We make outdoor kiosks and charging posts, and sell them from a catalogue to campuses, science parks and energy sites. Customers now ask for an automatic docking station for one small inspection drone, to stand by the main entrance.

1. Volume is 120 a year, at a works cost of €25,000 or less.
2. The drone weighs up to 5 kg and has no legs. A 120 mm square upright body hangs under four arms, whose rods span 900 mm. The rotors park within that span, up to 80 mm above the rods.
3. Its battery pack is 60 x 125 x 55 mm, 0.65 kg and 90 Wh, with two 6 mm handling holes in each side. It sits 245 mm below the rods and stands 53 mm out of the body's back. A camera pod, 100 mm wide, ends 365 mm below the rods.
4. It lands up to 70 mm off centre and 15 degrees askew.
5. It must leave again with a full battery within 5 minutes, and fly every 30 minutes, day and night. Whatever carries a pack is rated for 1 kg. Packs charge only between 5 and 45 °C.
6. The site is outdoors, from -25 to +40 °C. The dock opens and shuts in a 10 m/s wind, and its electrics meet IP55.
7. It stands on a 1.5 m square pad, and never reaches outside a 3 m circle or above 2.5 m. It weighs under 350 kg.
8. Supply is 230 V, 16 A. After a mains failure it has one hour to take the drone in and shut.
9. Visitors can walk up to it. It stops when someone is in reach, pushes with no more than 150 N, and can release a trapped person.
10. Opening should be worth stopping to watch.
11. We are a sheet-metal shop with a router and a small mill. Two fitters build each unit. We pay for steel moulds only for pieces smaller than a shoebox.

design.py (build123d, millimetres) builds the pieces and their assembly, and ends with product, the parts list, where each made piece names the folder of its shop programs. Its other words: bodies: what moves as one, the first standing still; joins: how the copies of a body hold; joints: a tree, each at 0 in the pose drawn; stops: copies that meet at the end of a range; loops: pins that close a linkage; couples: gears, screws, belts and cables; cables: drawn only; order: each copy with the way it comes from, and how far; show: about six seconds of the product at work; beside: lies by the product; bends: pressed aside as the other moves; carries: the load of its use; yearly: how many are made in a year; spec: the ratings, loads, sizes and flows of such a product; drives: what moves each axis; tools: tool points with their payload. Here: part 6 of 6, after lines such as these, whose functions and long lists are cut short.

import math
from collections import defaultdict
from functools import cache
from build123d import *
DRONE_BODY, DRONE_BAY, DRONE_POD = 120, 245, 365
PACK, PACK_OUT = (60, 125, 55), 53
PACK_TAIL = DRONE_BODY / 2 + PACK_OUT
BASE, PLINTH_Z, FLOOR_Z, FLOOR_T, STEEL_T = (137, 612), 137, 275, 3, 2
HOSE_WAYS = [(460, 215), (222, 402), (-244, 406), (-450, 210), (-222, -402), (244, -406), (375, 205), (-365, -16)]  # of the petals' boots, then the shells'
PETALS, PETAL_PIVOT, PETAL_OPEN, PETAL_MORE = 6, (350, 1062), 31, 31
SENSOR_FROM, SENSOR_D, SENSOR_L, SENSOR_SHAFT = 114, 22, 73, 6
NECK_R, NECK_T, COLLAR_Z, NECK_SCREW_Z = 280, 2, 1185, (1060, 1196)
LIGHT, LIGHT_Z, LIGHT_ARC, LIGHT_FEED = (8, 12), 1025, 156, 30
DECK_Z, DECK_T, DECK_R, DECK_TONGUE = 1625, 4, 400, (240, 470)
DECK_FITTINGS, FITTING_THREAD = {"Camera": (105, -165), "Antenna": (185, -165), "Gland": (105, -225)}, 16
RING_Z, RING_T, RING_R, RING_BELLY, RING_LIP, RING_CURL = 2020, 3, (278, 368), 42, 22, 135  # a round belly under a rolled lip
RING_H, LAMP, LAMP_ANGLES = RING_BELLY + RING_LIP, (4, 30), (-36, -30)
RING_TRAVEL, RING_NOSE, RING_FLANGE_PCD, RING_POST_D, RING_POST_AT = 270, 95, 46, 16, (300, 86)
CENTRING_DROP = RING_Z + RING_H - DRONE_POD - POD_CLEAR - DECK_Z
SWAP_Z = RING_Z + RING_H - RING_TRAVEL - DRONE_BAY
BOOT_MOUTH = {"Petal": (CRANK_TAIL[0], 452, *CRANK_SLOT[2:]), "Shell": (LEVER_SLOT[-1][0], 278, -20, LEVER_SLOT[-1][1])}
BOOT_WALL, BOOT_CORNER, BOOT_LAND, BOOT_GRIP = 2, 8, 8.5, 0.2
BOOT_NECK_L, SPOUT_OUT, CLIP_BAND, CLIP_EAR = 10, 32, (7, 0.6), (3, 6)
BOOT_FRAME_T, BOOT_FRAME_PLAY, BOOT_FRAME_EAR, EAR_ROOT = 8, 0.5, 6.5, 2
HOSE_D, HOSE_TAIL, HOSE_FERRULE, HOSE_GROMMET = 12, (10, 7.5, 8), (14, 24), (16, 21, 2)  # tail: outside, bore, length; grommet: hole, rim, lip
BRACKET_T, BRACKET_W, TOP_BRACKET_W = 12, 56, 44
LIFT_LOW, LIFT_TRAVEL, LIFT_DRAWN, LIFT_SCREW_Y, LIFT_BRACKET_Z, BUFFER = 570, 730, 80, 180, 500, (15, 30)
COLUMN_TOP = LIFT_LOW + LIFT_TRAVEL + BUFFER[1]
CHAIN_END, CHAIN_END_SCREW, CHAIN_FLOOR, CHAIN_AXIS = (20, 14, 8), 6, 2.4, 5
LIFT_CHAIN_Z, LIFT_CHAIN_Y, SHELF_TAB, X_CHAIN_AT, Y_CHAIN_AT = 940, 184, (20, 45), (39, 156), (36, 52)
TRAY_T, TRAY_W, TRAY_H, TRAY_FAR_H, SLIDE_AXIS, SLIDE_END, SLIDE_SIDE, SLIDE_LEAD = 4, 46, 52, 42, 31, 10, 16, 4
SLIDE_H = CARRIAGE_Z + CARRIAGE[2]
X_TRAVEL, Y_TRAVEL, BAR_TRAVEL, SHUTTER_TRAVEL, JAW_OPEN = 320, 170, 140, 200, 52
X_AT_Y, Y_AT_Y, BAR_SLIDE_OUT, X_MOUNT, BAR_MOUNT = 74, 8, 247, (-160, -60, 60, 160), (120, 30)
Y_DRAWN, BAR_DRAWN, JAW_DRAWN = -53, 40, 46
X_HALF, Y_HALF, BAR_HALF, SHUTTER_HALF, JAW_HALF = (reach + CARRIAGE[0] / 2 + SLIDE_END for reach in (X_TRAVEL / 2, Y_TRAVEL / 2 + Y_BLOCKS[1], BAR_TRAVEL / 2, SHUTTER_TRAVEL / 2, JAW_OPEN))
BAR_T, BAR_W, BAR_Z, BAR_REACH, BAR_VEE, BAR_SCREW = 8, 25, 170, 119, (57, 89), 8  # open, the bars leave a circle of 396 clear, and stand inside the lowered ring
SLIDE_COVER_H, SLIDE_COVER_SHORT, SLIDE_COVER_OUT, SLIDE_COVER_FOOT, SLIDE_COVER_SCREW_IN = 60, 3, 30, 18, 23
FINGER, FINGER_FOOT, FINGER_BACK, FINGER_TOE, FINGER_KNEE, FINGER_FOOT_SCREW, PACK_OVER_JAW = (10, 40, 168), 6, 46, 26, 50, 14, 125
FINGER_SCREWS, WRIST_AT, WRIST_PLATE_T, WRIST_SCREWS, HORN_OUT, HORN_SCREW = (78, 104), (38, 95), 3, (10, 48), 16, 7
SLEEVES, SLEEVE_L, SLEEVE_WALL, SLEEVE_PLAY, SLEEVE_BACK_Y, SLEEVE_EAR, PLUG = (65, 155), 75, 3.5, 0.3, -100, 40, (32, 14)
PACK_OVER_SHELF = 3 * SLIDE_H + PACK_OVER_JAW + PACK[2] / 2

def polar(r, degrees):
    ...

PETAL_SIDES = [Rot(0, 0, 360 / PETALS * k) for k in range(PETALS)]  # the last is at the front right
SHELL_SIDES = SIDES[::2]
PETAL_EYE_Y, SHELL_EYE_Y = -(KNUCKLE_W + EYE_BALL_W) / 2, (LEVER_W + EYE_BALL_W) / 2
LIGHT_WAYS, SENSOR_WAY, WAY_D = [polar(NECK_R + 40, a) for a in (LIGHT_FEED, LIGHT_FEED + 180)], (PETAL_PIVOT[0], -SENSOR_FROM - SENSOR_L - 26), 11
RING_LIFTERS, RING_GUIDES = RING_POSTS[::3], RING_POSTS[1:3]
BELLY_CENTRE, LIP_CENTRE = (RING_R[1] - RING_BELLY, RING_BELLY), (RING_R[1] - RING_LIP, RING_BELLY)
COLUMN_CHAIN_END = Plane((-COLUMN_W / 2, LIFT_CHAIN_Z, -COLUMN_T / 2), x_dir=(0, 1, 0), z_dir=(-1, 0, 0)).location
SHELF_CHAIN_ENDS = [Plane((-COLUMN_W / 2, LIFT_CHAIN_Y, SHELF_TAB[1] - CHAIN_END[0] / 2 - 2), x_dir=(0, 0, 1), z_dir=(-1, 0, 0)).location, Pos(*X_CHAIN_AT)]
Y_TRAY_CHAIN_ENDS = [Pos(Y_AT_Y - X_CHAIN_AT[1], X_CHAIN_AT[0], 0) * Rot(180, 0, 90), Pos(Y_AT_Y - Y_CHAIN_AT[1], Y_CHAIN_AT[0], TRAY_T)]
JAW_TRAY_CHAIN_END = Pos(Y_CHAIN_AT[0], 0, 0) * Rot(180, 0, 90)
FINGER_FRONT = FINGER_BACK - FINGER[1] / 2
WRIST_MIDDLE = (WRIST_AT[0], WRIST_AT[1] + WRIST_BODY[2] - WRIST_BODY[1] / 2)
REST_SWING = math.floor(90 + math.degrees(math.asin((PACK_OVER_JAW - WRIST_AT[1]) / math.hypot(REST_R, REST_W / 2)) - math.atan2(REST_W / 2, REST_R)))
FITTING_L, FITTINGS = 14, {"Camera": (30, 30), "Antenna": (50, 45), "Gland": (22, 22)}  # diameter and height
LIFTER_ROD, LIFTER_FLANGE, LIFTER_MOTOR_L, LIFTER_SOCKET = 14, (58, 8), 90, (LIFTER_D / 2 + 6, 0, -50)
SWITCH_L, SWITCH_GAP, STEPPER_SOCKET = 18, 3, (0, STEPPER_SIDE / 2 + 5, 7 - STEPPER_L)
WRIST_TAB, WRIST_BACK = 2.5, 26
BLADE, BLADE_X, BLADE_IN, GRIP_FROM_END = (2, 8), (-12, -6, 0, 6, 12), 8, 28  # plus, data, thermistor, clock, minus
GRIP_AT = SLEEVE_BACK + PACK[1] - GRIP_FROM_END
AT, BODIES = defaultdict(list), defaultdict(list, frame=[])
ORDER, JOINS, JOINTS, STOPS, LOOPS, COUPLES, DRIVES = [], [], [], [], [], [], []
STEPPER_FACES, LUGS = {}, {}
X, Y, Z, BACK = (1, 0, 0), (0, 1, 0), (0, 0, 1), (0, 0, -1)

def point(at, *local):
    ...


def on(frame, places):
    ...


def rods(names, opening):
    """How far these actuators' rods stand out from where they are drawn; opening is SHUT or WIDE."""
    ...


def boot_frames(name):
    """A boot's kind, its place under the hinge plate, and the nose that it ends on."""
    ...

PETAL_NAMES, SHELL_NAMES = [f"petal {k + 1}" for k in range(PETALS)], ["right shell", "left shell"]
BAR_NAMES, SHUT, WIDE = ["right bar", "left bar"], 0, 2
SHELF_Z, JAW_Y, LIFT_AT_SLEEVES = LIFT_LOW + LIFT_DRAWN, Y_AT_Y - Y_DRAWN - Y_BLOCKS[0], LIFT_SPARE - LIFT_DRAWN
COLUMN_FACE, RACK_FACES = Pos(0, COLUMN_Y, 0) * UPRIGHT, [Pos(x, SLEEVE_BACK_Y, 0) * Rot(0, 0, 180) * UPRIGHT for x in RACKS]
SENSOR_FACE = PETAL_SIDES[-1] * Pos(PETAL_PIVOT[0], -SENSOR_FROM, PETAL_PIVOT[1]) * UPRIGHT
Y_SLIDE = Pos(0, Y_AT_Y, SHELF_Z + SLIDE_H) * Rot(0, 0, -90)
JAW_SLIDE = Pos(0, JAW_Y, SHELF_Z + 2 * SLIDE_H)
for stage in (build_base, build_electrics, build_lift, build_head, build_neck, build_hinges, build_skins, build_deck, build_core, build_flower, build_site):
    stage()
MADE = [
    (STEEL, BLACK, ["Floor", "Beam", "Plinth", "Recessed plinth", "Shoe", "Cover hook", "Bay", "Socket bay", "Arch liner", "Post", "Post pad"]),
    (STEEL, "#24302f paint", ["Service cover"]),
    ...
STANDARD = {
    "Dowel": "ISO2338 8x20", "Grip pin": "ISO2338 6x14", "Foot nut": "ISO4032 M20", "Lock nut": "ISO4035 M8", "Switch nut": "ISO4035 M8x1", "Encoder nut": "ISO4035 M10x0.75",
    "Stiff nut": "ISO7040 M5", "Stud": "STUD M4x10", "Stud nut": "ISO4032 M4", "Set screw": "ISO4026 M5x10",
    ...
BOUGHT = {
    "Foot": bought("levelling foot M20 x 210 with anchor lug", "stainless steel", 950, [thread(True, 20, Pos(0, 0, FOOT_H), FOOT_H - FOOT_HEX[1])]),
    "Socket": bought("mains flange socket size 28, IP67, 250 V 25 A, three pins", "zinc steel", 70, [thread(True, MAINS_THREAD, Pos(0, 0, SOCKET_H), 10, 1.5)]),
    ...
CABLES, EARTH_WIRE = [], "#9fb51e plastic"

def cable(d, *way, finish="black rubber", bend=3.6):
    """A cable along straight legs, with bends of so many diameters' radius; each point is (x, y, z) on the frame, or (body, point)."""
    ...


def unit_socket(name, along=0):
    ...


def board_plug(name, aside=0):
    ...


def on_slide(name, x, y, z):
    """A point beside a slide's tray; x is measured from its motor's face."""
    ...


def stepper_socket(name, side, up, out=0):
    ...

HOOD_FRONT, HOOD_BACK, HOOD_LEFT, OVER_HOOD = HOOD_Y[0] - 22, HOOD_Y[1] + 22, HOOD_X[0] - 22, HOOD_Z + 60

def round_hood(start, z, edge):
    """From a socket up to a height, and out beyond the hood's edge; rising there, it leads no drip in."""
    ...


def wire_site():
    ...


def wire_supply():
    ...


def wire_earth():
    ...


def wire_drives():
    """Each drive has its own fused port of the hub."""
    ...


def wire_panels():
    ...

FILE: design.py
def wire_flower():
    for side, way, aside in zip(SHELL_SIDES, LIGHT_WAYS, (-1.5, 1.5)):
        end, edge = side * Rot(0, 0, LIGHT_FEED) * Pos(NECK_R + LIGHT[0], 0, LIGHT_Z + LIGHT[1] / 2), (HOOD_LEFT, way[1])
        rise = [way] if way[1] > HOOD_BACK else [edge, (*edge, 900), (*way, 930)]
        cable(3, *round_hood(board_plug("lights", aside), 388, rise[0]), *rise[1:], (*way, end.position.Z), point(end))
    way = point(PETAL_SIDES[-1], *SENSOR_WAY, PETAL_PIVOT[1])
    cable(4, *round_hood(board_plug("encoder"), 410, way[:2]), way, point(SENSOR_FACE, 0, 0, SENSOR_L))


def wire_deck():
    def rise(start, name, x):
        return [*round_hood(start, 424, (x, HOOD_FRONT)), (x, HOOD_FRONT, 920), (*DECK_FITTINGS[name], 950)]

    foot = DECK_Z - FITTING_L
    cable(5, *rise(unit_socket("Computer", -10), "Camera", 0), (*DECK_FITTINGS["Camera"], foot))
    for start, x in ((unit_socket("Drone radio", -20), 15), (unit_socket("Router", -25), 24)):  # one jacket takes the coaxial leads of both
        cable(5, *rise(start, "Antenna", x), (*DECK_FITTINGS["Antenna"], foot))
    gland = (*DECK_FITTINGS["Gland"], DECK_Z + FITTINGS["Gland"][1] + 24)
    cable(6, *rise(board_plug("bars"), "Gland", -15), gland, stepper_socket("shutter", 1, 6, 110), stepper_socket("shutter", 1, 6))
    for name, side, up, via in (("right bar", 1, -6, [(230, -310), (355, -170)]), ("left bar", -1, 6, [(-300, -220)])):
        port = -side
        cable(5, stepper_socket("shutter", side, up), stepper_socket("shutter", side, up, 40), *[(*p, DECK_Z + 12) for p in via], stepper_socket(name, port, 6, 90), stepper_socket(name, port, 6))
    for name, at in zip(BAR_NAMES, AT["Ring lifter"][::-1]):
        socket, beyond = at * Pos(LIFTER_SOCKET), DECK_R + 12 - RING_POST_AT[0] - LIFTER_SOCKET[0]
        cable(4, stepper_socket(name, 1, -6), stepper_socket(name, 1, -6, 20), point(socket, beyond, 0, 75), point(socket, beyond, 0, 0), point(socket))
    x, y = RING_GUIDES[-1]
    belly = [Vector(BELLY_CENTRE) + Vector(polar(RING_BELLY + 3, -a)) for a in (0, 30, 60, 90)]
    lead = [*((*polar(p.X, LAMP_ANGLES[1] - 1), RING_Z + p.Y) for p in belly), (x, y - 18, RING_Z + belly[-1].Y)]
    cable(2.5, *[("ring", p) for p in lead], (x, y - 18, DECK_Z + SLIDE_COVER_H), stepper_socket("right bar", -1, -6, 30), stepper_socket("right bar", -1, -6))  # a coiled lead along the post


def drain_boots():
    """Each boot's hose falls all the way, clear of its actuator's swing and of the hood, and ends outside, under the floor."""
    via = {
        "petal 1": [(465, -80, 800), (465, -80, 660), (*HOSE_WAYS[0], OVER_HOOD - 20)],
        "petal 4": [(-465, 80, 800), (*HOSE_WAYS[3], 740)],
        "right shell": [(315, SHELL_EYE_Y, 790), (315, SHELL_EYE_Y, 680), (*HOSE_WAYS[6], OVER_HOOD + 20)],
        "left shell": [(-315, -SHELL_EYE_Y, 790), (-315, -SHELL_EYE_Y, 680), (*HOSE_WAYS[7], OVER_HOOD)],
    }
    for name, tail, way in zip([*PETAL_NAMES, *SHELL_NAMES], AT["Hose tail"], HOSE_WAYS):
        start = [(name + " actuator", point(tail, 0, 0, -HOSE_FERRULE[1] - out)) for out in (0, 33)]
        cable(HOSE_D, *start, *via.get(name, [(*way, 800)]), (*way, FLOOR_Z - 20), finish="grey rubber")


def rain_way(name):
    """From a boot's mouth to its hose."""
    kind, under, nose = boot_frames(name)
    near, _, left, right = BOOT_MOUTH[kind]
    return {"of": "water", "bar": 0, "in": point(under, near + 2 * BOOT_CORNER, (left + right) / 2, -BOOT_FRAME_T), "out": point(nose, SPOUT_OUT, 0, -HOSE_FERRULE[1]), "bore": 6}


def energy_chain(d, ends, bodies, way, out):
    """Draws a chain that leaves both end links along way, and turns so far out from the moving one. Gives its two corners, for the cable in it."""
    links, way = [Vector(point(at, 0, 0, CHAIN_AXIS)) for at in ends], Vector(way)
    turns = [(bodies[2], tuple(link + way * (out + (links[1] - link).dot(way)))) for link in links]
    mouths = [(body, tuple(link + way * CHAIN_END[0] / 2)) for body, link in zip(bodies, links)]
    cable(d, mouths[0], *turns, mouths[1], finish="dark grey plastic", bend=3.05)
    return turns


def wire_handler():
    """One cable runs from stepper to stepper, in an energy chain at each of the three long axes."""
    column, y_fixed, jaw_end = COLUMN_FACE * COLUMN_CHAIN_END, Y_SLIDE * Y_TRAY_CHAIN_ENDS[1], JAW_SLIDE * JAW_TRAY_CHAIN_END
    (tab, x_fixed), x_moving = on(Pos(0, 0, SHELF_Z), SHELF_CHAIN_ENDS), Y_SLIDE * Y_TRAY_CHAIN_ENDS[0]
    up, low, high = (lambda body, x, y, z: (body, (x, y, SHELF_Z + z))), SLIDE_H + TRAY_T + CHAIN_AXIS, 2 * SLIDE_H - CHAIN_AXIS
    x, y, z = point(column, 0, 0, CHAIN_AXIS)
    chain = energy_chain(10, (column, tab), ("frame", "lift", "frame"), BACK, LIFT_DRAWN + 50)
    cable(5, *round_hood(board_plug("handler"), 400, (x - 45, HOOD_BACK)), (x - 45, y, 400), (x - 45, y, z + 35), (x, y, z + 35), *chain,
          up("lift", x, LIFT_CHAIN_Y, 66), up("lift", x - 40, LIFT_CHAIN_Y, 66), up("lift", x - 40, LIFT_CHAIN_Y, 20), up("lift", -185, 160, 20), stepper_socket("handler x", -1, 6, 10), stepper_socket("handler x", -1, 6))
    chain, y = energy_chain(5.5, (x_fixed, x_moving), ("lift", "handler x", "handler x"), X, X_TRAVEL / 4 + 30), X_CHAIN_AT[1]
    lane, edge = TRAY_W / 2 + 3, SLIDE_H + TRAY_T / 2  # both runs are tied close along the Y tray, and pass between the sleeves with it
    cable(4, stepper_socket("handler x", -1, -2), stepper_socket("handler x", -1, -2, 10), up("lift", -185, y, CHAIN_AXIS), *chain,
          up("handler x", -lane, y, SLIDE_H - CHAIN_AXIS), up("handler x", -lane, y - 30, edge), up("handler x", -lane, -150, edge), stepper_socket("handler y", -1, -23, 16), stepper_socket("handler y", -1, 7, 16), stepper_socket("handler y", -1, 7))
    chain, (x, y) = energy_chain(5, (y_fixed, jaw_end), ("handler x", "handler y", "handler x"), Y, 72), Y_CHAIN_AT
    cable(4, stepper_socket("handler y", 1, 7), stepper_socket("handler y", 1, 7, 16), stepper_socket("handler y", 1, -23, 16), up("handler x", lane, -150, low), up("handler x", lane, y - 30, low), up("handler x", x, y - 5, low), *chain,
          up("handler y", x, JAW_Y - 35, high), up("handler y", x + 40, JAW_Y - 35, high), up("handler y", JAW_HALF + 20, JAW_Y + 45, high), stepper_socket("right jaw", 1, -5, 18), stepper_socket("right jaw", 1, -5))
    back = JAW_SLIDE * Pos(JAW_DRAWN + WRIST_MIDDLE[0], FINGER_FRONT - WRIST_PLATE_T + WRIST_BACK, SLIDE_H + WRIST_MIDDLE[1] - 12)
    cable(3, stepper_socket("right jaw", 1, 7), stepper_socket("right jaw", 1, 7, 36), ("right jaw", point(back, 0, 14, 0)), ("right jaw", point(back)))
    for name, (_, _, half) in STEPPER_FACES.items():
        tail, lane = SLIDE_END - SWITCH_GAP - SWITCH_L + 1.5 - 2 * half - TRAY_T, -TRAY_W / 2 - 2.5
        lead = [(tail, -SLIDE_SIDE - 4, SLIDE_AXIS), (tail, lane - 7, SLIDE_AXIS), (tail, lane, 8), (20, lane, 8)]
        cable(2.5, *[on_slide(name, *p) for p in lead], stepper_socket(name, -1, -26, 10), stepper_socket(name, -1, -6, 10), stepper_socket(name, -1, -6))


# Rails
#   230 V 16 A: mains socket, breaker and surge arrester, then power supply, and heater or cooler, never both.
#   Earth: the frame has its own lug; each skin, the door and the hinge plate have a wire to it; the electrical plate is bonded by the mounting rail.
#   48 V 31 A, 6 mm2: the power supply feeds the UPS module. That charges the backup battery with 3 A to 54.6 V, through the battery switch, and feeds the fuse terminals.
#   Breaker and battery switch stand side by side behind the door; with both off, all is dead.
#   48 V branches: 32 A and 4 mm2 to contactor and drive hub; 16 A and 2.5 mm2 to the charger; 10 A and 1.5 mm2 to the converter.
#   48 V drives, each on its own port of the hub, with CAN: eight actuators, 4 A peak, behind 6 A on 0.75 mm2; the lift's driver, 18 A peak, behind 20 A on 2.5 mm2.
#   Petals (24 A peak), shells (8 A) and lift run one after the other. One hybrid cable takes the lift's motor, brake and encoder.
#   24 V 10 A: converter to safety relay, scanners, control board and computer; the computer feeds router, drone radio, camera and screen.
#   24 V motion, switched by the safety relay and fused with 3 A a chain on the board, with CAN: handler (x, y, jaws, wrist servo) and deck (shutter, bars, ring lifters, ring lamp).
#   No more than two motors of a chain run at once.
# Inputs and outputs
#   Each home switch goes to its own stepper's driver; the petal encoder, both light strips and the sounder go to the board.
#   The charger reads each pack's thermistor and gauge through its sleeve's lead, charges only from 5 to 45 C, and tells the computer which sleeve holds a full pack.
#   The camera guides the drone down and sees it seated; the antenna serves drone link, RTK and router. Wind and rain are read from the site's weather mast over the network.
# Stop circuit
#   Each stop button, and each scanner when someone stands within 2.5 m, opens both channels of the safety relay. It drops the contactor and the 24 V motion rail, and the brakes fall in.
#   The sounder warns for three seconds before the flower moves. Each actuator backs off at 150 N at its petal's or shell's edge, over the force of its taught run.
#   While the release button is held, petals and shells go back the way they came, at a crawl: one contact goes to the safety relay, the other to the board.
# Weather
#   Neck, niches, deck and shutter close the handler's well. The bowl drains outside the neck; kerbs and sills turn that water from the slots.
#   Under each of the eight slots a boot closes the cabinet: crank, rod end and rod work outside it, and what falls into a slot leaves by the boot's hose.
#   Floor and bays press into gaskets on the main panels; sealant closes the skins' seams and their joint with the hinge plate.
#   What drips from a wet drone falls on the hood and runs off beside the electrics to the floor's drains.
for harness in (wire_site, wire_supply, wire_earth, wire_drives, wire_panels, wire_flower, wire_deck, wire_handler, drain_boots):
    harness()


def bars(out):
    return {name: out - BAR_DRAWN for name in BAR_NAMES}


def grip_at(y):
    """The Y slide's place that puts the fingers' pins at y."""
    return {"handler y": JAW_Y + FINGER_BACK - y}


BARS_SHUT, JAW_SHUT = DRONE_BODY / 2 + BAR_REACH - BAR_SLIDE_OUT, PACK[0] / 2 + FINGER[0] / 2 + 0.1 - JAW_DRAWN
IN_SLEEVE, IN_DRONE = SLEEVE_BACK_Y + GRIP_AT, PACK_TAIL - GRIP_FROM_END
OUT_OF_DRONE = DRONE_BODY / 2 + PACK[1] - GRIP_FROM_END + 4
LIFT_AT_DRONE, LIFT_UNDER_DRONE = SWAP_Z - PACK_OVER_SHELF - SHELF_Z, COLUMN_TOP + BRACKET_T + 20 + PACK[2] / 2 - PACK_OVER_SHELF - SHELF_Z

product = {
    "name": "Automatic drone docking station",
    "yearly": 120,
    "pieces": {
        **{name: {"folder": name.lower().replace(" ", "_"), "material": material, "finish": finish} for material, finish, names in MADE for name in names},
        **{name: {"bought": standard, "finish": "stainless steel"} for name, standard in STANDARD.items()},
        **BOUGHT,
    },
    "bodies": {**BODIES, "frame": ["Floor-1"]},
    "joins": JOINS,
    "joints": JOINTS,
    "stops": STOPS,
    "loops": LOOPS,
    "couples": COUPLES,
    "bends": [["Shell seal-1", "Shell seal-2"]],
    "drives": DRIVES,
    "tools": [
        {"on": "Finger-1", "at": point(JAW_SLIDE, 0, FINGER_BACK + GRIP_FROM_END - PACK[1] / 2, PACK_OVER_SHELF - 2 * SLIDE_H), "payload_kg": 1},
        {"on": "Landing ring-1", "at": [0, 0, RING_Z + RING_H], "payload_kg": 5},
    ],
    "cables": CABLES,
    "order": ORDER,
    "show": [
        {"move": {**rods(PETAL_NAMES, WIDE), **bars(BAR_TRAVEL / 2)}, "seconds": 0.6},
        {"move": rods(SHELL_NAMES, WIDE), "seconds": 0.5},
        {"move": {"ring": -CENTRING_DROP, "shutter": SHUTTER_TRAVEL}, "seconds": 0.4},
        {"move": bars(BARS_SHUT), "seconds": 0.4},
        {"move": {"ring": -RING_TRAVEL, "lift": LIFT_UNDER_DRONE}, "seconds": 0.6},
        {"move": grip_at(OUT_OF_DRONE), "seconds": 0.2},
        {"move": {"lift": LIFT_AT_DRONE}, "seconds": 0.3},
        {"move": grip_at(IN_DRONE), "seconds": 0.3},
        {"move": {"right jaw": JAW_SHUT}, "seconds": 0.2},
        {"move": grip_at(OUT_OF_DRONE), "seconds": 0.3},
        {"move": {"support arm": REST_SWING, "lift": LIFT_UNDER_DRONE}, "seconds": 0.3},
        {"move": {"handler y": 0}, "seconds": 0.2},
        {"move": {"lift": LIFT_AT_SLEEVES}, "seconds": 0.5},
        {"move": {"handler x": -SLEEVES[0], "support arm": 0}, "seconds": 0.3},
        {"move": grip_at(IN_SLEEVE), "seconds": 0.3},
        {"move": {"right jaw": 0}, "seconds": 0.2},
        {"move": {"handler y": 0, **rods(SHELL_NAMES, SHUT)}, "seconds": 0.9},
        {"move": rods(PETAL_NAMES, SHUT), "seconds": 0.9},
    ],
    "carries": [{"on": [seat], "newtons": 50} for seat in ("Deck-1", "Landing ring-1")],
    "beside": ["Service cover-1", "Latch-1", "Latch bolt-1"],
    "spec": {"grams": 245000, "volts": 230, "watts": 2900, "hot": {"Heater-1": 70}, "flows": [rain_way(name) for name in (PETAL_NAMES[0], SHELL_NAMES[0])]},  # the mass is an estimate
}
